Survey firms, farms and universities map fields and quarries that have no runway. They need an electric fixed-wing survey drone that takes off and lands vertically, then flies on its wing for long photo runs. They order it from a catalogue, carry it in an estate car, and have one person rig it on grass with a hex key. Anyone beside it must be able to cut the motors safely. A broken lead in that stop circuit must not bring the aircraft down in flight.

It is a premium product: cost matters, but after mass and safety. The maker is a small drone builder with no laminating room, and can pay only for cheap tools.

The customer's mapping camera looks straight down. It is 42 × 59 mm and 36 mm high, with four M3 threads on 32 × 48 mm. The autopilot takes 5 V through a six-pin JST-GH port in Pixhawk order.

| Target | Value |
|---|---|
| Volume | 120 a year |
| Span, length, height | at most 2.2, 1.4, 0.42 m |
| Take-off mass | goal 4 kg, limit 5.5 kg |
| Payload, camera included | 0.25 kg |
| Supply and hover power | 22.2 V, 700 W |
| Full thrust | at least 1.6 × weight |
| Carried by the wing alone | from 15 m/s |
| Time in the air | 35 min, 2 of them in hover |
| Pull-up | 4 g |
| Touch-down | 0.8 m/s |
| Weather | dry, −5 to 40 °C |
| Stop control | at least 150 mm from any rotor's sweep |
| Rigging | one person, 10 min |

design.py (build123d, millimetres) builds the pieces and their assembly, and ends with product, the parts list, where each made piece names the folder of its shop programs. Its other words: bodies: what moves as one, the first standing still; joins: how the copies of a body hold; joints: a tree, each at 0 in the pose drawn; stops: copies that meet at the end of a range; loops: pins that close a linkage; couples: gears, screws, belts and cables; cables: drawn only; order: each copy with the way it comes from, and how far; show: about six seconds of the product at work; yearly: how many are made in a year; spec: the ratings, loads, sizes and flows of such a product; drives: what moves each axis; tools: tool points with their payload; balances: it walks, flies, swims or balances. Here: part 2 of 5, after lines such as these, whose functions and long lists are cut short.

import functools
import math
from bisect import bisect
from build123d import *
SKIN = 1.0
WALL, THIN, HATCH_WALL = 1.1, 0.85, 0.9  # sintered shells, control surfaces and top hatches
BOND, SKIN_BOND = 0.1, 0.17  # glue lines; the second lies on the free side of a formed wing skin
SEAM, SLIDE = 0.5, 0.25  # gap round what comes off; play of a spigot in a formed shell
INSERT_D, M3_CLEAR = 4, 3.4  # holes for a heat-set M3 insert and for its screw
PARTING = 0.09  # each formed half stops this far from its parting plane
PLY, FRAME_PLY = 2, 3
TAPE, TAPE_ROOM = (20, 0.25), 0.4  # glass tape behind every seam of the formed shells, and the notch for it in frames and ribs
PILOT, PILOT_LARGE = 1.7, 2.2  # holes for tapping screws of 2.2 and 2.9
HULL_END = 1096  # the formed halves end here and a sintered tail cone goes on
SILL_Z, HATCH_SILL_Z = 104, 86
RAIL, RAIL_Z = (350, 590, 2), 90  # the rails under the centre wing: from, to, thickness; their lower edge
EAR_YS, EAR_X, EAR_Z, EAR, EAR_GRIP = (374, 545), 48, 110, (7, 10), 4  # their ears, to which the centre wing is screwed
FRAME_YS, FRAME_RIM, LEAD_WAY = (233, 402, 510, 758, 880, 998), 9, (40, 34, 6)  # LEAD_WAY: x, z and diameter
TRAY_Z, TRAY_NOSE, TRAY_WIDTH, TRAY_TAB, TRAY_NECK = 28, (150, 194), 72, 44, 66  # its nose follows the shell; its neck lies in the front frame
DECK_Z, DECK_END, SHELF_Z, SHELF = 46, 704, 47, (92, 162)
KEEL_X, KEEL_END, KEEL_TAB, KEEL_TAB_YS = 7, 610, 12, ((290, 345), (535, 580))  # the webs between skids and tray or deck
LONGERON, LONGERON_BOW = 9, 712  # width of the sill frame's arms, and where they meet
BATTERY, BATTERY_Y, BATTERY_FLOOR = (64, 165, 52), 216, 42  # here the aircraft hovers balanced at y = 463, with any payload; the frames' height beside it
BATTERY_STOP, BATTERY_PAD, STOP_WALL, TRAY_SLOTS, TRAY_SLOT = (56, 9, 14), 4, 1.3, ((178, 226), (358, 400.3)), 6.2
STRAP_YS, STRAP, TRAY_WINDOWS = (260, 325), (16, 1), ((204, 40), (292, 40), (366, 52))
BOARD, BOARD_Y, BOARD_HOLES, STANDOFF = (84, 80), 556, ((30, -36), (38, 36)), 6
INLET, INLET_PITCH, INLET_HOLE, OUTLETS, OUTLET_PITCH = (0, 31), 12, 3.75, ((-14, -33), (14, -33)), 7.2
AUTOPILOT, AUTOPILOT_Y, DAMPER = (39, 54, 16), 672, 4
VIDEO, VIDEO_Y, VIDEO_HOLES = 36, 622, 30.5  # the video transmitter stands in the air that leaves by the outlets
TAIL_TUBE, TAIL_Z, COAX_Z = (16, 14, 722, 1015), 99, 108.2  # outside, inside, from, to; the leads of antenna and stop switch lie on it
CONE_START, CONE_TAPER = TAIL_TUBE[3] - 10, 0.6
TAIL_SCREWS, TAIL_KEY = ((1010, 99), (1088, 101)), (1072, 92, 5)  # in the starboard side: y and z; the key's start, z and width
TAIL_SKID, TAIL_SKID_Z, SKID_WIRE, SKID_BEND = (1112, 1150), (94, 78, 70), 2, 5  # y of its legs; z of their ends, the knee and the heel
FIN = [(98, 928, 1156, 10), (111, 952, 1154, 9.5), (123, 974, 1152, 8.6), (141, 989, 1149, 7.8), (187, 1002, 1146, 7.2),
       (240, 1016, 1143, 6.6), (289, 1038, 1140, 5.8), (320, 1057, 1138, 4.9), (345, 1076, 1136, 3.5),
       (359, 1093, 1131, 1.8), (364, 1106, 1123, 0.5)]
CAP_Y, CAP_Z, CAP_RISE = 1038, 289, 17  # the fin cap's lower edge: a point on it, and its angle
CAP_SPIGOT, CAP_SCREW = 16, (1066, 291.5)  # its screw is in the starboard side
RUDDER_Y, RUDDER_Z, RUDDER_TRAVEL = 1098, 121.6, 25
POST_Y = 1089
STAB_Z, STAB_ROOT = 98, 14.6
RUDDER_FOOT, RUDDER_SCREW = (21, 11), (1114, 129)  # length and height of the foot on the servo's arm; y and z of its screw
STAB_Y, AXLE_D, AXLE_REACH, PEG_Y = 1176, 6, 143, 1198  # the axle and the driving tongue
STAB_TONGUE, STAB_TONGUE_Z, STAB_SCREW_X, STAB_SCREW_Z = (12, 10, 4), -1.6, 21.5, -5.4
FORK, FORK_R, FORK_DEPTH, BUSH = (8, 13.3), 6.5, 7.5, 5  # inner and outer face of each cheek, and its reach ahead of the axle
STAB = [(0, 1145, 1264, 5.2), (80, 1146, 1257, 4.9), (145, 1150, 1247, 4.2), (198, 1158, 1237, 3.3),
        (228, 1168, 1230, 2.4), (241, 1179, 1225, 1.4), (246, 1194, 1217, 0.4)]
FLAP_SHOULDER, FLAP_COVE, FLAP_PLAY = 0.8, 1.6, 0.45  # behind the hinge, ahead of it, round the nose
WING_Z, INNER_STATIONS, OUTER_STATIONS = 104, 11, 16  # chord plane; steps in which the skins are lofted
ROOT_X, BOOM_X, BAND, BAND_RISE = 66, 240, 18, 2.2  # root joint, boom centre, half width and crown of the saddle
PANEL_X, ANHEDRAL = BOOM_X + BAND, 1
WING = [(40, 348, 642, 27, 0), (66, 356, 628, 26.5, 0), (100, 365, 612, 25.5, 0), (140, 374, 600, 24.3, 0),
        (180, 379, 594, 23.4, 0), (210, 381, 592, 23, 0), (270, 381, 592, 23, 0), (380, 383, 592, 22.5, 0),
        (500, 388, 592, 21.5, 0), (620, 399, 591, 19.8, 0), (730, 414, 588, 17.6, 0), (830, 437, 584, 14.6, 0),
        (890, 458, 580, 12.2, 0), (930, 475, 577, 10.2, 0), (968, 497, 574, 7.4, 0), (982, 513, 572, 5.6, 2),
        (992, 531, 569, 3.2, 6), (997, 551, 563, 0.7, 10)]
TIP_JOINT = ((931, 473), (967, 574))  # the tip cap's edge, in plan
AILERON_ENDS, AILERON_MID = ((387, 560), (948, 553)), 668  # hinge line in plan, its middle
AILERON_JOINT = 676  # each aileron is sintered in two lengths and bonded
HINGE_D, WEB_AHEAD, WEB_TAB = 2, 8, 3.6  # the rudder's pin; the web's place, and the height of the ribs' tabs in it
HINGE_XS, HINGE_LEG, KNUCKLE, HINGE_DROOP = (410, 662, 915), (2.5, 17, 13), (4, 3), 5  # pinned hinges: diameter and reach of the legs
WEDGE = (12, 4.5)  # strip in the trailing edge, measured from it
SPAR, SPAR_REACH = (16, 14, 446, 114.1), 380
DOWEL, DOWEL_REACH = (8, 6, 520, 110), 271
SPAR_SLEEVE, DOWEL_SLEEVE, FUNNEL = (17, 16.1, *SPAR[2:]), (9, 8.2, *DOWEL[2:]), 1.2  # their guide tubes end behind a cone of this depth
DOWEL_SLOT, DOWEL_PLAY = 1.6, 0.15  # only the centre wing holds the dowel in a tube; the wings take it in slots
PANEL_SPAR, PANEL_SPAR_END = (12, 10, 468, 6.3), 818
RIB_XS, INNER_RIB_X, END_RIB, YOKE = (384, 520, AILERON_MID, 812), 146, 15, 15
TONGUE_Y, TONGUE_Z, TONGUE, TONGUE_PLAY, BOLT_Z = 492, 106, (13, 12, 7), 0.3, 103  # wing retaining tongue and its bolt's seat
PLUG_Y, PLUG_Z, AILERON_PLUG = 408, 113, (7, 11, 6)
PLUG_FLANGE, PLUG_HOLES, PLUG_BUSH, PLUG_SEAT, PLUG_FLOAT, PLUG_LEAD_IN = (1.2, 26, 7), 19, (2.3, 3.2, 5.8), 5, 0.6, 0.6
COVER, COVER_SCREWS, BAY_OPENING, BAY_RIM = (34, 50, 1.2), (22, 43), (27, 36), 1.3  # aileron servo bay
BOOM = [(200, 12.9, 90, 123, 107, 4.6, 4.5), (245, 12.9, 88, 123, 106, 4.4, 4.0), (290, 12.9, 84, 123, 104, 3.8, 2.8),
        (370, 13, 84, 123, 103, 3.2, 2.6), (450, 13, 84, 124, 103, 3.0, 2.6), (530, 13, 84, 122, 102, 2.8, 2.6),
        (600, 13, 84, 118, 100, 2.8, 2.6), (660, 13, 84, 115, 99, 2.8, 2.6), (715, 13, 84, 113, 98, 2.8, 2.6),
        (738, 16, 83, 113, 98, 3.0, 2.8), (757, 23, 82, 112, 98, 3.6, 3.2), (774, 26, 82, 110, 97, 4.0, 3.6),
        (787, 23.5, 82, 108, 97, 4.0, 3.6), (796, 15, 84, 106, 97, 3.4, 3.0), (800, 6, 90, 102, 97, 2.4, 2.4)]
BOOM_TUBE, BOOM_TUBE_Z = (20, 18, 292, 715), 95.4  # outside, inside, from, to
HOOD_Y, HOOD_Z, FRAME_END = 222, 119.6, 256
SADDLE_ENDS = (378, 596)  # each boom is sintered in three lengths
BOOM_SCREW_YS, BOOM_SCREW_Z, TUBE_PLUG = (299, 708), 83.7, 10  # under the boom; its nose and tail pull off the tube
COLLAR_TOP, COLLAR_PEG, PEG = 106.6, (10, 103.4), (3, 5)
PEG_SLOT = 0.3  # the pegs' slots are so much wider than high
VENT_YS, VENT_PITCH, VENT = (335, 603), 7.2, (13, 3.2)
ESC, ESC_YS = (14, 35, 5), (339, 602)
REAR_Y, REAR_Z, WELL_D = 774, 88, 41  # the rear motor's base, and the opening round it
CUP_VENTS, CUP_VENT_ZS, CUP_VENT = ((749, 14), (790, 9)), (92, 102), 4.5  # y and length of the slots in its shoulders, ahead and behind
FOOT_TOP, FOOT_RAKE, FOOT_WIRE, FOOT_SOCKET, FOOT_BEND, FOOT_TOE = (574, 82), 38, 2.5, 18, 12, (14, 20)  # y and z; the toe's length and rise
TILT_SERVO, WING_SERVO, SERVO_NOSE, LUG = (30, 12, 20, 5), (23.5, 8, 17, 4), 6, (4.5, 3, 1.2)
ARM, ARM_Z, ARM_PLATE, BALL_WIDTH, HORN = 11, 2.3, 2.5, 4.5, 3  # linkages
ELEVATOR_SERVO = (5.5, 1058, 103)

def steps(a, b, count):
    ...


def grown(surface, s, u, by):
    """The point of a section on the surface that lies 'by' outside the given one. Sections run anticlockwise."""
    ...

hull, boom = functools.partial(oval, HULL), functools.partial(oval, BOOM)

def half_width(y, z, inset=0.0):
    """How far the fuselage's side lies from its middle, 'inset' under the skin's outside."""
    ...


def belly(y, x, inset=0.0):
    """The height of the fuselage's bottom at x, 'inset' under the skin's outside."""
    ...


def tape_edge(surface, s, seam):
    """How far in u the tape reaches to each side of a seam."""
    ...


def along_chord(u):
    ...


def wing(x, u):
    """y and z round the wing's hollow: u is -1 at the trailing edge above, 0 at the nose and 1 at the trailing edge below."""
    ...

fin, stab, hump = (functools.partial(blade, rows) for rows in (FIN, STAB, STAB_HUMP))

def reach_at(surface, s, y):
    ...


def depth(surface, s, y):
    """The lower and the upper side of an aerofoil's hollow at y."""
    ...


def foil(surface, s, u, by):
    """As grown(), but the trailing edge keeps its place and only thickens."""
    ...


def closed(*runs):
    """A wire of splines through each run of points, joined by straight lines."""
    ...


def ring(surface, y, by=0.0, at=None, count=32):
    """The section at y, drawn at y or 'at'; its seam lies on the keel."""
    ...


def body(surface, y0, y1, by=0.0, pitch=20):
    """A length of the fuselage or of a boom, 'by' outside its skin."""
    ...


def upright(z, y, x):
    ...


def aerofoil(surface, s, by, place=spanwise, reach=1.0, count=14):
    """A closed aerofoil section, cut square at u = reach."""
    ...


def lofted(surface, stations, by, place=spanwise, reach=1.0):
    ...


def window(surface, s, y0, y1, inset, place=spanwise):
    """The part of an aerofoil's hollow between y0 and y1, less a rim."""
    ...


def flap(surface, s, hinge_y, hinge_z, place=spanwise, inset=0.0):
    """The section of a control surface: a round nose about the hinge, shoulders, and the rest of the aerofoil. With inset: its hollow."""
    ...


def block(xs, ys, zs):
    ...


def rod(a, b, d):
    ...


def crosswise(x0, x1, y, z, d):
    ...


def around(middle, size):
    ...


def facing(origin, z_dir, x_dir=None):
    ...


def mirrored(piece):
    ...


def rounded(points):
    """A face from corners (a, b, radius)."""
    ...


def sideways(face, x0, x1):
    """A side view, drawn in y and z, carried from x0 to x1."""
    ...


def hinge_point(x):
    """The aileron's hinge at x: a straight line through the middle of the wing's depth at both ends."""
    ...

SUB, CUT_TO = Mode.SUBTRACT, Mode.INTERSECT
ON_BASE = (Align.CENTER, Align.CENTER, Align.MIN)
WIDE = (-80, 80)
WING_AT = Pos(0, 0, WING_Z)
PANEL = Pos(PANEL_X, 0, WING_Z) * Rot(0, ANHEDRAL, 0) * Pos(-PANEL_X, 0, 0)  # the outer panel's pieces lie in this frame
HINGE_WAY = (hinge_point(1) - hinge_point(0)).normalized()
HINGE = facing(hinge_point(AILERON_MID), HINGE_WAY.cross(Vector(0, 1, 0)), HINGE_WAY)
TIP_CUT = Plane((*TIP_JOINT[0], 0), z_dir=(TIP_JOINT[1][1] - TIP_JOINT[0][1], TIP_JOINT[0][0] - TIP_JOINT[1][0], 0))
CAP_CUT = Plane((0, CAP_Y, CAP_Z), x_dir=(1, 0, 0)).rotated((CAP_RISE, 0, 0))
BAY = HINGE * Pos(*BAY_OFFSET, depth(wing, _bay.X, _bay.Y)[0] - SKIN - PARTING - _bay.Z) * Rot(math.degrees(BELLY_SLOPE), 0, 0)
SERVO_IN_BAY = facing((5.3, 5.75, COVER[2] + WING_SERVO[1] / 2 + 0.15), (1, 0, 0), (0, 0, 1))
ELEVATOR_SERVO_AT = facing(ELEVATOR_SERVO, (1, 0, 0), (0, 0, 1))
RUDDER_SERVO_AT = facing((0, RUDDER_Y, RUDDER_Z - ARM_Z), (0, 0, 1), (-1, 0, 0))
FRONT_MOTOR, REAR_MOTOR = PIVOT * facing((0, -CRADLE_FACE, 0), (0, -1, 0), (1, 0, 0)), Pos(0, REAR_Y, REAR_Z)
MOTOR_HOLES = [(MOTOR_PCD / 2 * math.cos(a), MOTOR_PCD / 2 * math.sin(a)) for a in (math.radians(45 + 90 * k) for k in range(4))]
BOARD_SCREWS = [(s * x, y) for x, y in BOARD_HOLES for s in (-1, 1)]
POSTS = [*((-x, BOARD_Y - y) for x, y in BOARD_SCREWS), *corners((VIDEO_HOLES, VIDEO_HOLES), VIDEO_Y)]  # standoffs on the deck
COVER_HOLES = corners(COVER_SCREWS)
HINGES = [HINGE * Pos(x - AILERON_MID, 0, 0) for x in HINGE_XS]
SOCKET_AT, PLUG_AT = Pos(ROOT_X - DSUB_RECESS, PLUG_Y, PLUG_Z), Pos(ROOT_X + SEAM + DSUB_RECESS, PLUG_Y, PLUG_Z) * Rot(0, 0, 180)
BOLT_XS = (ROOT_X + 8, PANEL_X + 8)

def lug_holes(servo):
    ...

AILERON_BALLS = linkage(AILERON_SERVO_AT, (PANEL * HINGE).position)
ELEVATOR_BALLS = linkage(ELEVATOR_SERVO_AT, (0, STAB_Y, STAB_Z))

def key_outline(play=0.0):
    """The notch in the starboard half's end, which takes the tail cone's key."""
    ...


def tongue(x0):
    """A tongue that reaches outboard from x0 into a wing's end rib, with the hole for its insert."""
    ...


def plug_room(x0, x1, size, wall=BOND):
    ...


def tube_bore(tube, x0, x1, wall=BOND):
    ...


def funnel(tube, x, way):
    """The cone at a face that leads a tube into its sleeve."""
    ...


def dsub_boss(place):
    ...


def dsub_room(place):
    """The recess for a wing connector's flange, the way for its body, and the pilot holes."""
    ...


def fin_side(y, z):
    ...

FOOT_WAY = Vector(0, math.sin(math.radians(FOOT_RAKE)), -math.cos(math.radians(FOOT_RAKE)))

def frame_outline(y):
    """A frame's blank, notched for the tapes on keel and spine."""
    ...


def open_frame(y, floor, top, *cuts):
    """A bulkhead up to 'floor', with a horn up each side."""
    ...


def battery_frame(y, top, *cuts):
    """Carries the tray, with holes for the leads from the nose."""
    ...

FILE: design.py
def make_front_frame():
    """The tray's neck lies in its notch, and the battery passes over it."""
    half = TRAY_NECK / 2 + BOND
    return battery_frame(FRAME_YS[0], HATCH_SILL_Z - 6, rounded([(-half, TRAY_Z, 0), (half, TRAY_Z, 0), (half, 60, 0), (-half, 60, 0)]))


def make_middle_frame():
    """Closes the battery's bay, and takes the tray's tab."""
    slot = Pos(0, TRAY_Z + PLY / 2) * Face.make_rect(TRAY_TAB + 2 * BOND, PLY + 2 * BOND)
    windows = [rounded([(s * 14, 11, 3), (s * 31, 17, 3), (s * 31, 23, 2), (s * 14, 23, 3)]) for s in (1, -1)]
    return battery_frame(FRAME_YS[1], RAIL_Z - SEAM, slot, *windows)


def make_deck_frame():
    """Carries the avionics deck."""
    windows = [rounded([(s * 15, 16, 3), (s * 28, 19, 3), (s * 38, 35, 2), (s * 15, 35, 3)]) for s in (1, -1)]
    return open_frame(FRAME_YS[2], DECK_Z, RAIL_Z - SEAM, *windows)


def keel_web(y0, y1, top, tab_ys, windows, straps=()):
    """Stands on the keel's tape and takes a skid's load straight up into tray or deck; windows as from and to."""
    keel = lambda y: belly(y, KEEL_X + PLY / 2, SKIN + BOND + TAPE_ROOM)
    with BuildPart() as p:
        with BuildSketch(Plane.YZ):
            add(Face(closed([(y, keel(y)) for y in steps(y0, y1, 8)], [(y1, top)], [(y0, top)])))
            with Locations(*((y, top) for y in tab_ys)):
                Rectangle(KEEL_TAB, 2 * PLY - 0.4)
            for y in straps:
                with Locations((y, top)):
                    Rectangle(STRAP[0] + 2, 4 * STRAP[1], mode=SUB)
            add([rounded([(a, keel(a) + 6, 2), (b, keel(b) + 6, 2), (b, top - 6, 2), (a, top - 6, 2)]) for a, b in windows], mode=SUB)
        extrude(amount=PLY / 2, both=True)
    return p.part


def make_front_keel():
    y0, y1 = FRAME_YS[0] + FRAME_PLY / 2 + BOND, FRAME_YS[1] - FRAME_PLY / 2 - BOND
    return keel_web(y0, y1, TRAY_Z, KEEL_TAB_YS[0], [(278, 306), (344, 362), (370, 388)], STRAP_YS)


def make_rear_keel():
    return keel_web(FRAME_YS[2] + FRAME_PLY / 2 + BOND, KEEL_END, DECK_Z, KEEL_TAB_YS[1], [(522, 542), (550, 570), (578, 600)])


def make_sill_frame():
    """Two longerons under the rear hatch's sills, in one piece. They lap the wing rails and grip the tail tube, so the open back buckles only at 250 N on the tail."""
    y0, lap, y1 = EAR_YS[1] + EAR[1] / 2 + BOND, RAIL[1] + BOND, FRAME_YS[3] - FRAME_PLY / 2 - BOND
    side = lambda a, b, inset: [(min(half_width(y, z, inset) for z in around(TAIL_Z, FRAME_PLY)), y) for y in steps(a, b, 7)]
    half, mouth = TAIL_TUBE[0] / 2 + BOND / 2, TAIL_TUBE[2] - BOND
    runs = [side(LONGERON_BOW - 6, y0, SKIN + LONGERON), side(y0, lap, SKIN + 2 * BOND + RAIL[2]), side(lap, y1, SKIN + BOND), [(half, y1)], [(half, mouth)]]
    bow = [(runs[0][0][0] - 6, LONGERON_BOW)]
    with BuildPart() as p:
        with BuildSketch():
            add(Face(closed(bow, *runs, *([(-x, y) for x, y in run[::-1]] for run in (*runs[::-1], bow)))))
        extrude(amount=FRAME_PLY / 2, both=True)
    return p.part


def tube_frame(y, *windows):
    """Joins the tail tube to the shell, with a notch for the two leads on it; windows as z and diameter."""
    with BuildPart() as p:
        with BuildSketch(Plane.XZ):
            add(frame_outline(y))
            for z, d in ((TAIL_Z, TAIL_TUBE[0] + 2 * BOND), *windows):
                with Locations((0, z)):
                    Circle(d / 2, mode=SUB)
            with Locations((0, COAX_Z - 1.2)):
                RectangleRounded(4.8, 5, 1, mode=SUB)
        extrude(amount=FRAME_PLY / 2, both=True)
    return p.part


def make_tail_frame():
    return tube_frame(FRAME_YS[3], (71, 24))


def make_waist_frame():
    return tube_frame(FRAME_YS[4])


def make_fin_frame():
    return tube_frame(FRAME_YS[5])


def keel_slots(ys):
    return [Pos(s * KEEL_X, y) * Face.make_rect(PLY + 2 * BOND, KEEL_TAB + 2 * BOND) for s in (1, -1) for y in ys]


def make_battery_tray():
    """It runs on through the front frame to a nose that is bonded to the shell and carries the airspeed sensor. The stops slide in its two slots."""
    (y0, y1), end = around(FRAME_YS[0], FRAME_PLY + 2 * BOND), FRAME_YS[1] - FRAME_PLY / 2 - BOND
    half, neck, tab = TRAY_WIDTH / 2, TRAY_NECK / 2, TRAY_TAB / 2
    shoulder = (half_width(TRAY_NOSE[1], TRAY_Z, SKIN + BOND), TRAY_NOSE[1])
    side = [shoulder, (half, y0), (neck, y0), (neck, y1), (half, y1), (half, end), (tab, end), (tab, end + FRAME_PLY)]
    with BuildPart() as p:
        with BuildSketch():
            Polygon(*side, *((-x, y) for x, y in side[::-1]), align=None)
            add(deck_outline(*TRAY_NOSE, TRAY_Z))
            with Locations(*((s * half, y) for s in (-1, 1) for y in STRAP_YS)):
                Rectangle(TRAY_WIDTH - BATTERY[0], STRAP[0] + 2, mode=SUB)
            for y, length in TRAY_WINDOWS:
                with Locations((20, y), (-20, y)):
                    RectangleRounded(15, length, 5, mode=SUB)
            for a, b in TRAY_SLOTS:
                with Locations((0, (a + b) / 2)):
                    Rectangle(TRAY_SLOT, b - a, mode=SUB)
            add(keel_slots(KEEL_TAB_YS[0]), mode=SUB)
        extrude(amount=PLY)
    return p.part


def make_battery_stop():
    """A thumb screw clamps it to the tray with some 500 N, which holds the pack at 25 g without its straps."""
    wide, long, high = BATTERY_STOP
    with BuildPart() as p:
        with BuildSketch():
            RectangleRounded(wide, long, 1)
            Circle(M3_CLEAR / 2, mode=SUB)
        extrude(amount=high)
        with BuildSketch(Plane.XY.offset(STOP_WALL)):
            with GridLocations(wide / 2 + long / 2 - STOP_WALL, 0, 2, 1):
                RectangleRounded(wide / 2 - long / 2 - STOP_WALL, long - 2 * STOP_WALL, 1)
        extrude(amount=high, mode=SUB)
    return p.part


def make_battery_pad():
    with BuildPart() as p:
        with BuildSketch(Plane.XZ.offset(-BATTERY_STOP[1] / 2)):
            RectangleRounded(BATTERY_STOP[0] - 2, BATTERY_STOP[2], 1, align=(Align.CENTER, Align.MIN))
        extrude(amount=-BATTERY_PAD)
    return p.part


def deck_outline(y0, y1, z):
    """A deck that fits between the fuselage's sides."""
    side = [(min(half_width(y, level, SKIN + BOND) for level in (z, z + PLY)), y) for y in steps(y0, y1, 8)]
    return Face(closed(side, [(-x, y) for x, y in side[::-1]]))


def make_avionics_deck():
    face = FRAME_YS[2] + FRAME_PLY / 2
    with BuildPart() as p:
        with BuildSketch():
            add(deck_outline(face + BOND, DECK_END, DECK_Z))
            with Locations((0, face)):
                Rectangle(80, 2 * FRAME_PLY)
            with Locations(*POSTS):
                Circle(1.65, mode=SUB)
            with Locations((27, BOARD_Y), (-27, BOARD_Y)):
                RectangleRounded(28, 52, 8, mode=SUB)
            with Locations((0, VIDEO_Y + 3), (0, AUTOPILOT_Y)):
                RectangleRounded(20, 24, 6, mode=SUB)
            with Locations((25, AUTOPILOT_Y - 6), (-25, AUTOPILOT_Y - 6)):
                RectangleRounded(10, 34, 4, mode=SUB)
            add(keel_slots(KEEL_TAB_YS[1]), mode=SUB)
        extrude(amount=PLY)
    return p.part


def make_nose_shelf():
    with BuildPart() as p:
        with BuildSketch():
            add(deck_outline(*SHELF, SHELF_Z))
            with Locations((0, 106)):
                SlotOverall(26, 14, mode=SUB)
        extrude(amount=PLY)
    return p.part


def make_power_board():
    """Battery inlet, current shunt, the stop's power switch with its flight hold, wing outlets, and the 5 V and 7.4 V regulators."""
    with BuildPart() as p:
        with BuildSketch():
            RectangleRounded(*BOARD, 3)
            with Locations(*BOARD_SCREWS):
                Circle(1.6, mode=SUB)
            with Locations(*((x, INLET[1]) for x in around(INLET[0], INLET_PITCH))):  # for the battery's wires
                Circle(INLET_HOLE / 2, mode=SUB)
        extrude(amount=1.6)
    return p.part


# ================================================================ tail
def servo_room(servo, play=0.2):
    """The case's pocket, with the way in for case and lugs from the output's side, and the pilot holes."""
    length, width, height, _ = servo
    sides, ends = around(0, width + 2 * play), (-SERVO_NOSE - play, length - SERVO_NOSE + play)
    seat = -LUG[1] - LUG[2]
    return [block(sides, ends, (-height - play, 0)), block(sides, (ends[0] - LUG[0], ends[1] + LUG[0]), (seat, 20)),
            *(rod((x, y, 0), (x, y, seat - 6), 1.3) for x, y in lug_holes(servo))]


def cone_section(y, inset):
    """The shell's last section, drawn at y and shrinking forward, so that the spigot pulls out aft."""
    return ring(hull, HULL_END, -inset - CONE_TAPER * (HULL_END - y) / (HULL_END - CONE_START), y)


def make_tail_cone():
    """The end of the tail boom with the stabiliser's fork. It plugs on the tail tube, is keyed to the shell, and comes off with both servos."""
    start, seam = CONE_START, HULL_END + 0.2
    hollow = Solid.make_loft([*(cone_section(y, SKIN + SLIDE + 1.5) for y in steps(TAIL_TUBE[3] + 1.5, HULL_END - 6, 3)),
                              *(ring(hull, y, -SKIN - 1.4) for y in steps(HULL_END + 16, STAB_Y - 16, 3))])
    pads = [body(hull, y - 8, y + 8, -SKIN - BOND).intersect(crosswise(-20, -9, y, z, 8)) for y, z in TAIL_SCREWS]
    key = body(hull, TAIL_KEY[0] - 4, seam + 2, -0.1).intersect(sideways(key_outline(0.15), -20, -9))
    bars = [block((-4.5, 2), around(ELEVATOR_SERVO[1] - y, 5.6), (70, 130)) for _, y in lug_holes(WING_SERVO)]
    bars += [block(WIDE, around(RUDDER_Y - y, 5.6), (108.5, 116)) for _, y in lug_holes(WING_SERVO)]
    bars += [rod((0, y, 70), (0, y, TAIL_SKID_Z[0] + 1.5), 5.4) for y in TAIL_SKID]
    stub = lofted(fin, steps(103, RUDDER_Z - 0.6, 3), SKIN, upright).intersect(block(WIDE, (seam + 0.1, 1200), (0, 200)))
    with BuildPart() as p:
        add(body(hull, seam, STAB_Y, 0, 12))
        add(stub)
        add(Solid.make_loft([cone_section(y, SKIN + SLIDE) for y in (start, seam + 3)]))
        for piece in (*pads, key):
            add(piece)
        add(hollow.cut(*bars, crosswise(-20, -8, *TAIL_SCREWS[1], 7.6)), mode=SUB)
        add([crosswise(-20, -6, y, z, INSERT_D) for y, z in TAIL_SCREWS], mode=SUB)
        add(crosswise(-FORK[1], FORK[1], STAB_Y, STAB_Z, 2 * FORK_R))
        add(block((-FORK[0], FORK[0]), (STAB_Y - FORK_DEPTH, 1200), (70, 130)), mode=SUB)
        add(crosswise(*WIDE, STAB_Y, STAB_Z, AXLE_D + 2 + BOND), mode=SUB)
        add([rod((0, start - 1, TAIL_Z), (0, y, TAIL_Z), d) for y, d in ((TAIL_TUBE[3] + BOND, TAIL_TUBE[0] + 0.2), (TAIL_TUBE[3] + 3, TAIL_TUBE[1]))], mode=SUB)
        add(Solid.make_cone(TAIL_TUBE[0] / 2 + 1, TAIL_TUBE[0] / 2 - 1, 2, Plane((0, start - 0.2, TAIL_Z), z_dir=(0, 1, 0))), mode=SUB)  # lead-in
        add([block(xs, (1024, 1071), (88.5, 112)) for xs in ((2.5, 20), (-20, -5))], mode=SUB)  # servo windows
        add([block(xs, (start - 1, 1084), (110, 130)) for xs in ((6, 20), (-20, -6))], mode=SUB)  # clear of the fin's root
        add([block((2.5, 9), (1048, 1068), (87.5, 93)), block((2.9, 8.2), (1120, STAB_Y - FORK_DEPTH + 0.5), (70, 93))], mode=SUB)  # pushrod's eye and exit
        add([rod((0, y, 70), (0, y, TAIL_SKID_Z[0]), SKID_WIRE + 2 * BOND) for y in TAIL_SKID], mode=SUB)
        add([place * s for place in (ELEVATOR_SERVO_AT, RUDDER_SERVO_AT) for s in servo_room(WING_SERVO)], mode=SUB)
    return p.part


def make_fin_post():
    """Closes the fin ahead of the rudder."""
    side = [(depth(fin, z, POST_Y + PLY / 2)[1] - BOND, z) for z in steps(RUDDER_Z + 6, 292, 6)]
    with BuildPart() as p:
        with BuildSketch(Plane.XZ):
            add(Face(closed(side, [(-x, z) for x, z in side[::-1]])))
        extrude(amount=PLY / 2, both=True)
    return p.part


def cap_level(y):
    return CAP_Z + (y - CAP_Y) * math.tan(math.radians(CAP_RISE))


RUDDER_TOP = cap_level(RUDDER_Y)


def cap_edge(u):
    """A point round the fin cap's spigot, where it enters the fin."""
    y = CAP_Y
    for _ in range(6):
        y, x = foil(fin, cap_level(y), u, -SLIDE)
    return Vector(x, y, cap_level(y) + 1)


def make_fin_cap():
    """The fin's tip, held by one screw; it holds the rudder's upper pivot."""
    reach = reach_at(fin, RUDDER_TOP, POST_Y - 2)
    section = Face(closed(*([cap_edge(u) for u in steps(*ends, 10)] for ends in ((-reach, 0), (0, reach)))))
    spigot = Solid.extrude(section, (0, 0, -CAP_SPIGOT - 1))
    hollow = block((-3, 3), (CAP_SCREW[0] + 5, POST_Y - 5), (CAP_Z - CAP_SPIGOT, RUDDER_TOP + 1))
    upper = Solid.make_loft([window(fin, z, fin(z, 0)[0] + 4, POST_Y + 4, 0.2, upright) for z in steps(RUDDER_TOP - 1, 325, 2)])
    tip = Solid.make_loft([window(fin, z, fin(z, 0)[0] + 3, fin(z, 1)[0] - 7, 0.1, upright) for z in steps(321, 353, 4)])
    with BuildPart() as p:
        add(lofted(fin, [*steps(284, 344, 5), 352, 358, 362, FIN[-1][0]], SKIN, upright))
        split(bisect_by=CAP_CUT.offset(BOND), keep=Keep.TOP)
        add(spigot)
        add(hollow, mode=SUB)
        add(upper, mode=SUB)
        add(tip, mode=SUB)
        add(block((-2, 2), (CAP_Y + 14, CAP_SCREW[0] - 5), (CAP_Z - 2 * CAP_SPIGOT, RUDDER_TOP + 1)), mode=SUB)
        add(crosswise(-20, 2, *CAP_SCREW, INSERT_D), mode=SUB)
        add(rod((0, RUDDER_Y, RUDDER_TOP - 5), (0, RUDDER_Y, RUDDER_TOP + 8), HINGE_D + BOND), mode=SUB)
    return p.part


def spline_socket(d, z0, z1):
    points = [(d / 2 * math.cos(k * math.pi / 6), d / 2 * math.sin(k * math.pi / 6), z0) for k in range(12)]
    return Solid.extrude(Face(Wire.make_polygon(points)), (0, 0, z1 - z0))


def nut_pocket():
    """A collar on a horn that keeps its M2 nut from turning."""
    with BuildPart() as p:
        with BuildSketch(Plane.XY.offset(-1)):
            Circle(3.6)
        extrude(amount=3.2)
        with BuildSketch():
            RegularPolygon(2.05, 6, major_radius=False)
        extrude(amount=3, mode=SUB)
    return p.part


def make_rudder_foot():
    """Straddles the servo's aluminium arm and is screwed to it; the rudder is pushed over it."""
    (length, height), top = RUDDER_FOOT, ARM_Z + ARM_PLATE
    with BuildPart() as p:
        add(Solid.extrude(Face(flap(fin, RUDDER_Z + height, RUDDER_Y, 0, upright, THIN + 0.1)), (0, 0, -height)))
        add(block(WIDE, (0, RUDDER_Y + length), (0, 200)), mode=CUT_TO)
        add([RUDDER_SERVO_AT * s for s in (block(WIDE, (-4.2, 10), (0, top)), block(around(0, 5.1), (-ARM - 2.8, 0), (0, top)))], mode=SUB)
        add([RUDDER_SERVO_AT * rod((0, y, z), (0, y, 30), d) for y, z, d in ((0, 0, 4.3), (-ARM, 0, 2.2), (-ARM, top + 2.5, 4.4))], mode=SUB)
        add(crosswise(*WIDE, *RUDDER_SCREW, PILOT), mode=SUB)
    return p.part


def make_rudder():
    """Screwed to its foot from the starboard side; it turns on a pin in the fin cap."""
    with BuildPart() as p:
        add(Solid.make_loft([flap(fin, z, RUDDER_Y, 0, upright) for z in steps(RUDDER_Z, 324, 8)]))
        split(bisect_by=CAP_CUT.offset(-0.9), keep=Keep.BOTTOM)
        add(Solid.make_loft([flap(fin, z, RUDDER_Y, 0, upright, THIN) for z in steps(RUDDER_Z - 1, RUDDER_TOP - 11, 8)]), mode=SUB)
        head = Solid.make_loft([window(fin, z, RUDDER_Y + 6, fin(z, 1)[0] - 7, 0.1, upright) for z in steps(RUDDER_TOP - 13, 320, 2)])
        add(head.split(CAP_CUT.offset(-2.1), Keep.BOTTOM), mode=SUB)
        add(crosswise(0.4 - fin_side(*RUDDER_SCREW), -0.4 - fin_side(*RUDDER_SCREW), *RUDDER_SCREW, 5))
        add(crosswise(-20, 0, *RUDDER_SCREW, 2.4), mode=SUB)
        add(rod((0, RUDDER_Y, RUDDER_TOP - 9), (0, RUDDER_Y, RUDDER_TOP + 5), HINGE_D + 0.2), mode=SUB)
    return p.part


def stabiliser_tongue(x0, x1, play=0.0):
    return block((x0, x1), around(PEG_Y, STAB_TONGUE[1] + 2 * play), (STAB_TONGUE_Z, STAB_TONGUE_Z + STAB_TONGUE[2] + 2 * play))


@functools.cache
def make_port_stabiliser_panel():
    """Half of the all-moving stabiliser. It slides on the axle in a bore of full length, and one screw from below clamps it to the tongue."""
    socket = STAB_ROOT + STAB_TONGUE[0]
    kept = [crosswise(0, AXLE_REACH + 2, STAB_Y, 0, AXLE_D + 1.9), block((0, socket + 1), around(PEG_Y, STAB_TONGUE[1] + 2.4), (-9, 9))]
    with BuildPart() as p:
        add(lofted(stab, [*steps(STAB_ROOT, 198, 6), 215, 228, 236, 242, STAB[-1][0]], THIN))
        for x0, x1 in ((STAB_ROOT + 1.4, 76), (77, AXLE_REACH - 2), (AXLE_REACH + 2.5, 230)):
            add(lofted(stab, steps(x0, x1, 4), 0, reach=0.95).cut(*kept), mode=SUB)
        add([crosswise(0, AXLE_REACH + 1, STAB_Y, 0, AXLE_D + 0.2), stabiliser_tongue(0, socket + 0.3, 0.15)], mode=SUB)
        add(Solid.make_cone(AXLE_D / 2 + 0.9, AXLE_D / 2 - 0.1, 1, Plane((STAB_ROOT - 0.1, STAB_Y, 0), z_dir=(1, 0, 0))), mode=SUB)  # lead-in
        add([crosswise(0, AXLE_REACH + 4, y, 0, 4) for y in (STAB_Y - 10, PEG_Y + 11)], mode=SUB)  # powder ways
        with Locations(facing((STAB_SCREW_X, PEG_Y, STAB_SCREW_Z), (0, 0, -1))):
            CounterSinkHole(1.65, 3.36, 9, 90)
    return p.part


def make_starboard_stabiliser_panel():
    return mirrored(make_port_stabiliser_panel())


def make_stabiliser_centre():
    """The fairing between the panels, with the hub on the axle, the horn, and the tongue that drives both panels."""
    half, ball = STAB_ROOT - BOND, ELEVATOR_BALLS[1] - Vector(0, 0, STAB_Z)
    face = ball.X - BALL_WIDTH / 2
    with BuildPart() as p:
        add(lofted(hump, steps(-half, half, 6), THIN))
        add(block(WIDE, (1100, STAB_Y + FORK_R + 1.5), (-20, 20)), mode=SUB)
        add(Solid.make_loft([window(hump, x, PEG_Y + 6, 1250, 0.2) for x in steps(-half - 1, half + 1, 6)]), mode=SUB)
        with BuildSketch(Plane.YZ):
            with Locations((STAB_Y + 3, 0)):
                SlotOverall(18, 12)
        extrude(amount=FORK[0] - 0.25, both=True)
        tongue_bar = stabiliser_tongue(*around(0, 2 * (STAB_ROOT + STAB_TONGUE[0])))
        add(tongue_bar.chamfer(0.6, None, [e for f in tongue_bar.faces().filter_by(Axis.X) for e in f.edges()]))
        add([rod((x, PEG_Y, -9), (x, PEG_Y, 9), INSERT_D) for x in around(0, 2 * STAB_SCREW_X)], mode=SUB)
        with BuildSketch(Plane.YZ.offset(face - HORN)):
            with Locations((ball.Y, ball.Z / 2)):
                SlotCenterToCenter(ARM, 6.4, rotation=90)
        extrude(amount=HORN)
        add(STAB_AT.inverse() * ELEVATOR_NUT * nut_pocket())
        add([crosswise(*WIDE, STAB_Y, 0, AXLE_D + 0.1), crosswise(*WIDE, ball.Y, ball.Z, 2.1)], mode=SUB)
    return p.part


# ================================================================ wing
INNER_SPAN, OUTER_SPAN = (ROOT_X + SEAM, BOOM_X - BAND - 0.2), (PANEL_X + SEAM + 0.1, TIP_JOINT[1][0] + 1)


def skin_line(x, side, by):
    """Points from nose to trailing edge on the skin above (side 1) or below (side -1) the chord plane."""
    return [(x, y, z + side * PARTING) for y, z in (foil(wing, x, -side * u, by) for u in steps(0, 1, 14))]


def hollow_line(x, side):
    """Points back from trailing edge to nose on the skin's inside."""
    points = [(along_chord(u), *wing(x, -side * u)) for u in steps(1, 0, 14)]
    return [(x, y, side * max(side * z + share ** 2 * PARTING, PARTING)) for share, y, z in points]


def skin(span, side, count):
    return Solid.make_loft([closed(skin_line(x, side, SKIN), hollow_line(x, side)) for x in steps(*span, count)])


def aileron_cut(play=0.0):
    """What the aileron takes out of the skins, in plan."""
    x0, x1 = AILERON_ENDS[0][0] - 1.2 - play, AILERON_ENDS[1][0] + 1.2 + play
    return rounded([(x0, hinge_point(x0).Y - FLAP_COVE - play, 0), (x1, hinge_point(x1).Y - FLAP_COVE - play, 0), (x1, 620, 0), (x0, 620, 0)])


def bay_outline():
    """The opening for the aileron servo's cover, in plan."""
    rim = BAY_RIM + BOND
    points = [(BAY * Pos(sx * (COVER[0] / 2 + rim), sy * (COVER[1] / 2 + rim), 0)).position for sx, sy in ((-1, -1), (1, -1), (1, 1), (-1, 1))]
    return rounded([(c.X, c.Y, 3 + rim) for c in points])


BOLT_HOLE = 7  # in the lower skins, for the wing bolts' heads


@functools.cache
def inner_skin(side):
    with BuildPart() as p:
        add(skin(INNER_SPAN, side, INNER_STATIONS))
        if side < 0:
            add(rod((BOLT_XS[0], TONGUE_Y, -20), (BOLT_XS[0], TONGUE_Y, 5), BOLT_HOLE), mode=SUB)
    return p.part


@functools.cache
def outer_skin(side):
    with BuildPart() as p:
        add(skin(OUTER_SPAN, side, OUTER_STATIONS))
        split(bisect_by=TIP_CUT, keep=Keep.BOTTOM)
        extrude(aileron_cut(), amount=30, both=True, mode=SUB)
        if side < 0:
            extrude(bay_outline(), amount=30, both=True, mode=SUB)
            add(rod((BOLT_XS[1], TONGUE_Y, -20), (BOLT_XS[1], TONGUE_Y, 5), BOLT_HOLE), mode=SUB)
    return p.part


def make_port_inner_upper_skin():
    return inner_skin(1)


def make_port_inner_lower_skin():
    return inner_skin(-1)


def make_starboard_inner_upper_skin():
    return mirrored(inner_skin(1))


def make_starboard_inner_lower_skin():
    return mirrored(inner_skin(-1))


def make_port_outer_upper_skin():
    return outer_skin(1)


def make_port_outer_lower_skin():
    return outer_skin(-1)


def make_starboard_outer_upper_skin():
    return mirrored(outer_skin(1))


def make_starboard_outer_lower_skin():
    return mirrored(outer_skin(-1))

def end_rib(frame, face, bosses, cuts):
    """The flanged rib at a wing's inner end: the seat of the joiner's guide tube, and a socket that the tongue enters without locating."""
    x0, x1 = face + SEAM, face + END_RIB
    nose, tail = wing(x1, 0)[0], wing(x1, 1)[0]
    outside = frame * lofted(wing, steps(x0 - 2, x1, 2), -SKIN_BOND, reach=0.94)
    pocket = frame * Solid.make_loft([window(wing, x, nose + 4, tail - 28, 1.0) for x in steps(x0 + 1.5, x1 + 1, 2)])
    socket = block((x0, x1 - 0.2), around(TONGUE_Y, TONGUE[1] + 3.6), (90, TONGUE_Z + TONGUE[2] + 1.6))
    with BuildPart() as p:
        add(outside)
        split(bisect_by=Plane.YZ.offset(x0), keep=Keep.TOP)
        add(pocket.cut(tube_bore(SPAR_SLEEVE, x0, x1 - 0.2, 1.3), socket, *bosses), mode=SUB)
        add([tube_bore(SPAR_SLEEVE, face, x1 + 2), funnel(SPAR_SLEEVE, x0, 1), *cuts,
             block((face, x1 + 2), around(TONGUE_Y, TONGUE[1] + 1), around(TONGUE_Z + TONGUE[2] / 2, TONGUE[2] + 2 * TONGUE_PLAY))], mode=SUB)
        add([rod((face + 8, TONGUE_Y, 80), (face + 8, TONGUE_Y, z), d) for z, d in ((BOLT_Z, 6.6), (TONGUE_Z + 1, 3.8))], mode=SUB)
    return p.part


def dowel_slot(x0, x1, wall=DOWEL_PLAY, flare=0.0):
    """The dowel's seats are longer in y than the dowel, so that it sets the incidence and nothing else: its distance from the joiner may be 0.95 off."""
    with BuildSketch() as slot:
        with Locations(DOWEL[2:]):
            SlotCenterToCenter(DOWEL_SLOT, DOWEL[0] + 2 * wall)
    return Solid.extrude_taper(Plane.YZ.offset(x0) * slot.face(), (x1 - x0, 0, 0), flare) if flare else sideways(slot.face(), x0, x1)


def dowel_lead_in(x, deep=FUNNEL):
    return dowel_slot(x - 0.1, x + deep, deep, 45)


@functools.cache
def make_port_root_rib():
    x0, x1 = ROOT_X + SEAM, ROOT_X + END_RIB
    lightening = Solid.extrude(Face(WING_AT * window(wing, ROOT_X, DOWEL[2] + 12, 575, 3.2)), (4, 0, 0))
    return end_rib(WING_AT, ROOT_X, [dowel_slot(x0, x1 - 0.2, 1.7), dsub_boss(PLUG_AT)], [dowel_slot(ROOT_X, x1 + 2), dowel_lead_in(x0), *dsub_room(PLUG_AT), lightening])


def make_starboard_root_rib():
    return mirrored(make_port_root_rib())


@functools.cache
def make_port_panel_rib():
    """The aileron's plug lies loose in its recess, on two screws."""
    x0, x1 = PANEL_X + SEAM, PANEL_X + END_RIB
    seat, play, screw_ys = x0 + PLUG_SEAT, PLUG_FLOAT + 0.2, around(PLUG_Y, PLUG_HOLES)
    bosses = [PANEL * tube_bore(PANEL_SPAR, PANEL_X, x1 - 0.3, 1.3), dowel_slot(x0, x1 - 0.2, 1.3), plug_room(x0, seat + 1.3, PLUG_FLANGE, play + 1),
              *(crosswise(x0, seat + 6, y, PLUG_Z, 5) for y in screw_ys)]
    cuts = [PANEL * tube_bore(PANEL_SPAR, PANEL_X + 2.5, x1 + 5), dowel_slot(PANEL_X, DOWEL_REACH + SEAM), dowel_lead_in(x0),
            plug_room(PANEL_X, seat, PLUG_FLANGE, play), plug_room(PANEL_X, x1 - 2, AILERON_PLUG, play), *(crosswise(x0, x1, y, PLUG_Z, PILOT) for y in screw_ys)]
    return end_rib(PANEL, PANEL_X, bosses, cuts)


def make_starboard_panel_rib():
    return mirrored(make_port_panel_rib())


@functools.cache
def make_port_spar_yoke():
    """Ties the end of the joiner's guide tube to the panel spar, and stops the joiner. Its flange is bonded to the joiner rib."""
    x1 = RIB_XS[0] - PLY / 2 - BOND
    x0 = x1 - YOKE
    with BuildPart() as p:
        add(PANEL * Solid.extrude(Face(window(wing, x1, SPAR[2] - 13, PANEL_SPAR[2] + 11, SKIN_BOND)), (-1.4, 0, 0)))
        add([tube_bore(SPAR_SLEEVE, x0, x1 - 0.6, 1.3), PANEL * tube_bore(PANEL_SPAR, x0, x1 - 0.6, 1.3),
             PANEL * block((x0 + 0.5, x1 - 0.6), (SPAR[2], PANEL_SPAR[2]), around(PANEL_SPAR[3] + 2, 8))])
        add([tube_bore(SPAR_SLEEVE, x0 - 1, SPAR_REACH + SEAM + BOND), PANEL * tube_bore(PANEL_SPAR, x0 - 1, x1 + 1)], mode=SUB)
        add(Solid.make_cone(SPAR_SLEEVE[0] / 2 + 0.6, SPAR_SLEEVE[0] / 2, 0.6, Plane((x0 - 0.05, *SPAR[2:]), z_dir=(1, 0, 0))), mode=SUB)  # lead-in
    return p.part


def make_starboard_spar_yoke():
    return mirrored(make_port_spar_yoke())


def edge_wedge(x0, x1):
    """Fills the trailing edge where there is no web, and gives both skins a face to be bonded to."""
    with BuildPart() as p:
        add(Solid.make_loft([window(wing, x, *(wing(x, 1)[0] - by for by in WEDGE), SKIN_BOND - PARTING) for x in steps(x0, x1, 8)]))
    return p.part


def make_port_inner_wedge():
    return edge_wedge(*INNER_SPAN)


def make_starboard_inner_wedge():
    return mirrored(make_port_inner_wedge())


def make_port_outer_wedge():
    return edge_wedge(OUTER_SPAN[0], RIB_XS[0] - PLY / 2 - BOND)


def make_starboard_outer_wedge():
    return mirrored(make_port_outer_wedge())


def rib_blank(x, end):
    """A plywood rib's outline where the wing is smallest over its thickness, to y = end; its nose is set back for the tape."""
    at = x + PLY / 2
    first, last = tape_edge(wing, at, 0) * 1.08, reach_at(wing, at, end)
    runs = (((-last, -first), SKIN_BOND, 12), ((-first, first), SKIN_BOND + TAPE_ROOM, 10), ((first, last), SKIN_BOND, 12))
    return Face(closed(*([grown(wing, at, u, -inset) for u in steps(*ends, count)] for ends, inset, count in runs)))


def rib_window(x, y0, y1):
    return rounded([(y, depth(wing, x, y)[k] + (3.5 if k == 0 else -3.5), 1.5) for y, k in ((y0, 0), (y1, 0), (y1, 1), (y0, 1))])


def web_middle(x):
    """y and z of the rear web's middle."""
    y = hinge_point(x).Y - WEB_AHEAD
    return y, sum(depth(wing, x, y)) / 2


def rib(x, end, tubes, windows, tab=False):
    """tubes: those that pass through, as y, z and the hole's diameter. The tab goes into the rear web."""
    with BuildPart() as p:
        with BuildSketch(Plane.YZ):
            add(rib_blank(x, end))
            if tab:
                with Locations((web_middle(x)[0] - 1, web_middle(x)[1])):
                    Rectangle(PLY + 2, WEB_TAB)
            for y, z, d in tubes:
                with Locations((y, z)):
                    Circle(d / 2, mode=SUB)
            add([rib_window(x, *ends) for ends in windows], mode=SUB)
        extrude(amount=PLY / 2, both=True)
    return p.part


PANEL_SPAR_HOLE = (*PANEL_SPAR[2:], PANEL_SPAR[0] + 2 * BOND)  # the spar slides in the ribs, since the skins grow with heat and carbon doesn't


def web_face(x):
    return web_middle(x)[0] - PLY / 2 - BOND


def make_inner_rib():
    holes = [(t[2], t[3] - WING_Z, t[0] + play) for t, play in ((SPAR_SLEEVE, 0.3), (DOWEL, DOWEL_SLOT + 1))]
    return rib(INNER_RIB_X, 585, holes, [(388, 431), (460, 510), (530, 556)])


def make_joiner_rib():
    """Backs the spar yoke, and closes the wing at the aileron's inner end."""
    return rib(RIB_XS[0], 584, [PANEL_SPAR_HOLE], [(397, 431), (481, 535)])


def make_middle_rib():
    x = RIB_XS[1]
    return rib(x, web_face(x), [PANEL_SPAR_HOLE], [(405, 455), (481, 530)], tab=True)


def make_hinge_rib():
    """Stands between the two webs, beside the aileron's middle hinge."""
    x = RIB_XS[2]
    return rib(x, web_middle(x)[0] + PLY / 2, [PANEL_SPAR_HOLE], [(420, 455), (481, 528)])


def make_outer_rib():
    x = RIB_XS[3]
    return rib(x, web_face(x), [PANEL_SPAR_HOLE], [(482, 522)], tab=True)


WEB_SPANS = ((RIB_XS[0] + PLY / 2 + BOND, AILERON_MID - PLY / 2 - BOND), (AILERON_MID + PLY / 2 + BOND, 938))
HINGE_SWEEP = math.degrees(math.atan2(HINGE_WAY.Y, HINGE_WAY.X))
WEB_AT = PANEL * Pos(AILERON_MID, hinge_point(AILERON_MID).Y - WEB_AHEAD, 0) * Rot(0, 0, HINGE_SWEEP)


def rear_web(span, below, rib_x):
    """Closes the wing ahead of the aileron; 'below' is the glue line on the lower skin."""
    edge = lambda k: [(x - AILERON_MID, depth(wing, x, hinge_point(x).Y - WEB_AHEAD + PLY / 2)[k] + (below, -BOND)[k]) for x in steps(*span, 6)]
    with BuildPart() as p:
        with BuildSketch(Plane.XZ):
            add(Face(closed(edge(0), edge(1)[::-1])))
            with Locations((rib_x - AILERON_MID, web_middle(rib_x)[1])):
                Rectangle(PLY + 0.3, WEB_TAB + 2 * BOND, mode=SUB)
            with Locations(*((x - AILERON_MID, hinge_point(x).Z) for x in HINGE_XS if span[0] < x < span[1])):
                Circle(HINGE_LEG[0] / 2 + 0.25, mode=SUB)
        extrude(amount=PLY / 2, both=True)
    return p.part


def make_inner_web():
    return rear_web(WEB_SPANS[0], BOND / 2, RIB_XS[1])


def make_outer_web():
    return rear_web(WEB_SPANS[1], (BOND + SKIN_BOND) / 2, RIB_XS[3])


def hinge_block(x):
    """Bonded ahead of the web between both skins; a hinge's fixed leg is bonded in it. Drawn about the hinge's pin."""
    (d, reach, _), half, y = HINGE_LEG, 4, hinge_point(x).Y
    back, front = -WEB_AHEAD - PLY / 2 - BOND, -reach - 1
    between_skins = Solid.make_loft([window(wing, at, y + front - 2, y, SKIN_BOND - BOND / 4) for at in around(x, 3 * half)])
    with BuildPart() as p:
        add(block((-half, half), (front, back), (-20, 20)))
        add(HINGES[HINGE_XS.index(x)].inverse() * between_skins, mode=CUT_TO)
        chamfer(p.faces().sort_by(Axis.Y)[-1].edges(), 1.2)  # room for the web's glue fillets
        add([rod((0, front - 1, 0), (0, 0, 0), d + 2 * BOND), Solid.make_cone(d / 2 + 0.6, d / 2, 0.6, Plane((0, back + 0.05, 0), z_dir=(0, -1, 0)))], mode=SUB)
    return p.part


def make_inner_hinge_block():
    return hinge_block(HINGE_XS[0])


def make_middle_hinge_block():
    return hinge_block(HINGE_XS[1])


def make_outer_hinge_block():
    return hinge_block(HINGE_XS[2])


@functools.cache
def make_port_wing_tip():
    """The drooped tip, with a spigot into the skins."""
    with BuildPart() as p:
        add(lofted(wing, [*steps(926, 976, 5), 984, 990, 994, WING[-1][0]], SKIN + PARTING))
        split(bisect_by=TIP_CUT.offset(BOND), keep=Keep.TOP)
        add(lofted(wing, steps(918, 968, 4), -SKIN_BOND, reach=0.9).split(TIP_CUT.offset(-9), Keep.TOP))
        extrude(aileron_cut(0.1), amount=30, both=True, mode=SUB)
        add(Solid.make_loft([window(wing, x, wing(x, 0)[0] + 5, 541, 0.95) for x in steps(912, 972, 4)]), mode=SUB)
        add(block((900, WEB_SPANS[1][1] + 1), (540, 560), (-20, 20)), mode=SUB)
        add(Solid.make_loft([window(wing, x, wing(x, 0)[0] + 3, wing(x, 1)[0] - 10, 0.1) for x in steps(967, 987, 4)]), mode=SUB)
    return p.part


def make_starboard_wing_tip():
    return mirrored(make_port_wing_tip())


def aileron_loft(x0, x1, inset=0.0):
    return Solid.make_loft([flap(wing, x, hinge_point(x).Y, hinge_point(x).Z, inset=inset) for x in steps(x0, x1, max(round((x1 - x0) / 55), 1))])


def hinge_boss(place):
    """The nylon that stays in an aileron's hollow round a hinge's moving leg."""
    return place * block((-4, 4), (-10, HINGE_LEG[2] + 1.5), (-10, 10))


def hinge_room(place):
    """The notch for a hinge's knuckle, and the hole for its moving leg."""
    (d, _, reach), (knuckle, half) = HINGE_LEG, (KNUCKLE[0] + 0.5, KNUCKLE[1] / 2 + 0.25)
    leg = Rot(-HINGE_DROOP, 0, 0) * rod((0, 0, 0), (0, reach + 0.5, 0), d + 2 * BOND)
    return [place * s for s in (block((-half, half), (-10, -0.2), (-10, 10)), crosswise(-half, half, 0, 0, knuckle), leg)]


@functools.cache
def make_port_inner_aileron():
    """This length has the horn, two hinges and the spigot."""
    x0, x1 = AILERON_ENDS[0][0], AILERON_JOINT - BOND
    ball = (HINGE.inverse() * PANEL.inverse() * Pos(AILERON_BALLS[1])).position
    face = ball.X + BALL_WIDTH / 2
    horn = rounded([(1.2, -3, 0), (1.2, -6.8, 0), (ball.Y - 3.2, ball.Z + 2, 1), (ball.Y - 3.2, ball.Z - 3.2, 3), (ball.Y + 3.5, ball.Z - 3.2, 2), (17, -3, 0)])
    with BuildPart() as p:
        add(aileron_loft(x0, x1))
        add(aileron_loft(x0 - 1, AILERON_MID + 3, THIN).cut(*(hinge_boss(h) for h in HINGES[:2])), mode=SUB)
        add(aileron_loft(x1 - 1, x1 + 6, THIN + BOND))
        add([HINGE * sideways(horn, face, face + HORN), PANEL.inverse() * AILERON_NUT * nut_pocket()])
        add([*(s for h in HINGES[:2] for s in hinge_room(h)), HINGE * crosswise(-30, 0, ball.Y, ball.Z, 2.1)], mode=SUB)
        add(HINGE * crosswise(0, 20, 9, -0.5, 4), mode=SUB)  # powder way
    return p.part


@functools.cache
def make_port_outer_aileron():
    x1 = AILERON_ENDS[1][0]
    with BuildPart() as p:
        add(aileron_loft(AILERON_JOINT, x1))
        add(aileron_loft(AILERON_JOINT - 1, x1 + 1, THIN).cut(hinge_boss(HINGES[2])), mode=SUB)
        add(hinge_room(HINGES[2]), mode=SUB)
    return p.part


def make_starboard_inner_aileron():
    return mirrored(make_port_inner_aileron())


def make_starboard_outer_aileron():
    return mirrored(make_port_outer_aileron())


def make_servo_frame():
    """Its rim is bonded in the lower skin's opening and its flange behind it; the corner blocks take the cover's screws."""
    with BuildPart() as p:
        with BuildSketch():
            RectangleRounded(COVER[0] + 2 * BAY_RIM, COVER[1] + 2 * BAY_RIM, 3 + BAY_RIM)
            RectangleRounded(COVER[0] + 0.6, COVER[1] + 0.6, 3.3, mode=SUB)
        extrude(amount=2)
        with BuildSketch(Plane.XY.offset(SKIN + 0.4)):
            RectangleRounded(COVER[0] + 9, COVER[1] + 9, 5)
            RectangleRounded(*BAY_OPENING, 1, mode=SUB)
        extrude(amount=1.2)
        with Locations(*((x, y, COVER[2]) for x, y in COVER_HOLES)):
            Cylinder(2.8, 6, align=ON_BASE)
            Hole(0.85, mode=SUB)
    return p.part


def make_port_servo_cover():
    """Flush in the lower skin; the aileron servo is screwed to its two posts."""
    seat = SERVO_IN_BAY.position
    with BuildPart() as p:
        with BuildSketch():
            RectangleRounded(*COVER[:2], 3)
            with Locations(*COVER_HOLES):
                Circle(1.2, mode=SUB)
            with Locations((seat.X + ARM_Z + ARM_PLATE / 2, seat.Y)):
                SlotOverall(15, ARM_PLATE + 1.4, rotation=90, mode=SUB)
        extrude(amount=COVER[2])
        for _, y in lug_holes(WING_SERVO):
            add(block((seat.X - 11, seat.X - LUG[1] - LUG[2]), around(seat.Y - y, 4.8), (0.5, seat.Z + 3)))
        add([SERVO_IN_BAY * rod((x, y, 0), (x, y, -12), 1.3) for x, y in lug_holes(WING_SERVO)], mode=SUB)
    return p.part


def make_starboard_servo_cover():
    return mirrored(make_port_servo_cover())


# ================================================================ booms
def collar(y0, y1):
    """A bulkhead on the boom tube; the leads pass above it."""
    disc = Solid.extrude(Face(ring(boom, (y0 + y1) / 2, -0.55, y0)), (0, y1 - y0, 0))
    return disc.intersect(block(WIDE, (0, 900), (0, COLLAR_TOP))).solid()


def boom_bore(y0, y1):
    return rod((0, y0, BOOM_TUBE_Z), (0, y1, BOOM_TUBE_Z), BOOM_TUBE[0] + SLIDE)


def pegs(y0, y1):
    return [rod((s * COLLAR_PEG[0], y0, COLLAR_PEG[1]), (s * COLLAR_PEG[0], y1, COLLAR_PEG[1]), PEG[0]) for s in (-1, 1)]


def peg_slots(y):
    """The tube centres the boom's nose and tail; the saddle's pegs only keep them from turning."""
    with BuildSketch(Plane.XZ.offset(-y)) as slots:
        with Locations(*((s * COLLAR_PEG[0], COLLAR_PEG[1]) for s in (-1, 1))):
            SlotOverall(PEG[0] + SLIDE + PEG_SLOT, PEG[0] + SLIDE)
    return slots.sketch


def under_boom(y, d, z0, z1):
    return rod((0, y, z0), (0, y, z1), d)


def screw_collar(y):
    """A collar with a seat for the screw that goes through the tube into its plug."""
    return [collar(*around(y, TUBE_PLUG)), under_boom(y, 7.5, BOOM_SCREW_Z, BOOM_SCREW_Z + 2)]


def make_tube_plug():
    """Bonded in each end of a boom tube; it holds the insert for the screw."""
    with BuildPart() as p:
        Cylinder(BOOM_TUBE[1] / 2 - BOND, TUBE_PLUG, rotation=(90, 0, 0))
        chamfer(p.edges().filter_by(GeomType.CIRCLE), 0.6)
        add([rod((0, -10, 2.4), (0, 10, 2.4), 10), rod((0, 0, -10), (0, 0, 0), INSERT_D)], mode=SUB)
    return p.part


def vents(y):
    """Six cooling slots over a speed controller."""
    with BuildSketch(Plane.XY.offset(110)) as slots:
        with Locations(*((0, y + k * VENT_PITCH) for k in range(6))):
            SlotOverall(*VENT)
    return slots.sketch


def make_boom_nose():
    end = SADDLE_ENDS[0] - BOND
    with BuildPart() as p:
        add(body(boom, HOOD_Y + BOND, end))
        add(body(boom, FRAME_END - 1, end + 2, -WALL), mode=SUB)
        add(block(WIDE, (200, FRAME_END + BOND), (0, HOOD_Z + BOND)), mode=SUB)
        add([*screw_collar(BOOM_SCREW_YS[0]), collar(ESC_YS[0] + 2, ESC_YS[0] + 7), collar(end - 8, end - 0.1)])
        add([boom_bore(BOOM_TUBE[2] - 1, end + 1), under_boom(BOOM_SCREW_YS[0], M3_CLEAR, 80, 90)], mode=SUB)
        extrude(peg_slots(end), amount=PEG[1] + 1, both=True, mode=SUB)
        extrude(vents(VENT_YS[0]), amount=20, mode=SUB)
    return p.part


FOOT_MOUTH = Vector(0, *FOOT_TOP) + FOOT_WAY * FOOT_SOCKET


def foot_boss():
    """A small fin under the boom that takes the foot, and reaches up to the tube."""
    half, root = 3, BOOM_TUBE_Z - BOOM_TUBE[0] / 2 + 2
    front, rear = (FOOT_MOUTH + FOOT_WAY.cross(Vector(s * half, 0, 0)) for s in (1, -1))
    outline = rounded([(FOOT_TOP[0] - 14, root, 0), (front.Y, front.Z, 1), (rear.Y, rear.Z, 1), (rear.Y, root, 0)])
    return sideways(outline, -half, half)


def foot_socket():
    r = FOOT_WIRE / 2 + BOND
    return [rod((0, *FOOT_TOP), FOOT_MOUTH + FOOT_WAY, 2 * r), Solid.make_cone(r + 0.5, r - 0.1, 0.6, Plane(FOOT_MOUTH + FOOT_WAY * 0.05, z_dir=-FOOT_WAY))]


@functools.cache
def make_port_saddle():
    """Joins boom tube and spar, and carries the foot. The inner wing is bonded over its spigot; the outer panel comes against its other face."""
    (y0, y1), spigot = SADDLE_ENDS, -BAND - 9
    seats = ((spigot + 0.3, -7.5), (7.5, BAND - 1))
    local = lambda shape: Pos(-BOOM_X, 0, 0) * shape
    crown = lambda x: SKIN + PARTING + BAND_RISE * math.cos(math.pi * x / (2 * BAND)) ** 2
    band = Solid.make_loft([aerofoil(wing, BOOM_X + x, crown(x)) for x in steps(-BAND, BAND, 6)])
    room = Solid.extrude(Face(window(wing, BOOM_X + spigot - 1, 386, 574, 1.0)), (BAND - spigot - 1, 0, 0))
    under_crown = Solid.make_loft([window(wing, BOOM_X + x, 386, 574, 1.6 - crown(x)) for x in steps(2 - BAND, BAND - 2, 6)])
    sleeves = [s for ends in seats for s in (tube_bore(SPAR_SLEEVE, *ends, 1.3), dowel_slot(*ends, 1.7))]
    sleeves += [block((spigot + 0.6, 1.5 - BAND), around(t[2], 1.4), [WING_Z + z + rim for z, rim in zip(depth(wing, BOOM_X, t[2]), (0.5, -0.5))]) for t in (SPAR, DOWEL)]
    with BuildPart() as p:
        add(body(boom, y0, y1))
        add([local(WING_AT * band), local(WING_AT * lofted(wing, (BOOM_X + spigot, BOOM_X - BAND + 1), -SKIN_BOND, reach=0.94))])
        add([body(boom, y0 - 2, y1 + 2, -WALL), local(WING_AT * room), local(WING_AT * under_crown)], mode=SUB)
        add([*sleeves, tongue(BAND), plug_room(BAND - AILERON_PLUG[0], BAND - 1, AILERON_PLUG, 1.3)])
        add([collar(*ends) for ends in ((y0 + 0.1, y0 + 7), (SPAR[2] - 17, SPAR[2] - 10.5), (SPAR[2] + 10.5, SPAR[2] + 17), (y1 - 7, y1 - 0.1))])
        add([*pegs(y0 - PEG[1], y0 + 1), *pegs(y1 - 1, y1 + PEG[1]), foot_boss()])
        add([boom_bore(y0 - 1, y1 + 1), tube_bore(SPAR_SLEEVE, *WIDE), dowel_slot(*WIDE), plug_room(BAND - 9, 40, AILERON_PLUG)], mode=SUB)
        add([*(dowel_lead_in(x, 0.8) for x, _ in seats), *foot_socket()], mode=SUB)
    return p.part


def make_starboard_saddle():
    return mirrored(make_port_saddle())


def make_boom_tail():
    """The rear length of the boom, swelling into the cup in which the lift motor stands."""
    start = SADDLE_ENDS[1] + BOND
    loft = lambda ys, by: Solid.make_loft([ring(boom, y, by) for y in ys])
    with BuildPart() as p:
        add(loft([*steps(start, 715, 7), *steps(727, 781, 6), 788, 793, 797, BOOM[-1][0]], 0))
        add(loft([*steps(start - 2, 715, 7), *steps(727, 781, 6), 786], -WALL).cut(block(WIDE, (REAR_Y - 24, 900), (0, REAR_Z))), mode=SUB)
        add([collar(start + 0.1, start + 10), collar(ESC_YS[1] + 28, ESC_YS[1] + 33), *screw_collar(BOOM_SCREW_YS[1])])
        add([boom_bore(start - 1, BOOM_TUBE[3] + 1), under_boom(BOOM_SCREW_YS[1], M3_CLEAR, 80, 90)], mode=SUB)
        extrude(peg_slots(start), amount=PEG[1] + 1, both=True, mode=SUB)
        extrude(vents(VENT_YS[1]), amount=20, mode=SUB)
        with Locations(REAR_MOTOR):
            Cylinder(WELL_D / 2, 40, align=ON_BASE, mode=SUB)
            with Locations((0, 0, -2.5)):
                Cylinder(17.2, 10, align=(Align.CENTER, Align.CENTER, Align.MAX), mode=SUB)
            with Locations(*MOTOR_HOLES):
                Hole(1.7, 10)
        with BuildSketch(Plane.YZ):
            for y, length in CUP_VENTS:
                with Locations(*((y, z) for z in CUP_VENT_ZS)):
                    SlotOverall(length, CUP_VENT)
        extrude(amount=40, both=True, mode=SUB)
    return p.part


def make_motor_plate():
    """Spreads the lift motor's screws under the nylon floor."""
    with BuildPart() as p:
        with BuildSketch():
            Circle(17)
            Circle(5, mode=SUB)
            with Locations(*MOTOR_HOLES):
                Circle(1.7, mode=SUB)
        extrude(amount=1.5)
    return p.part
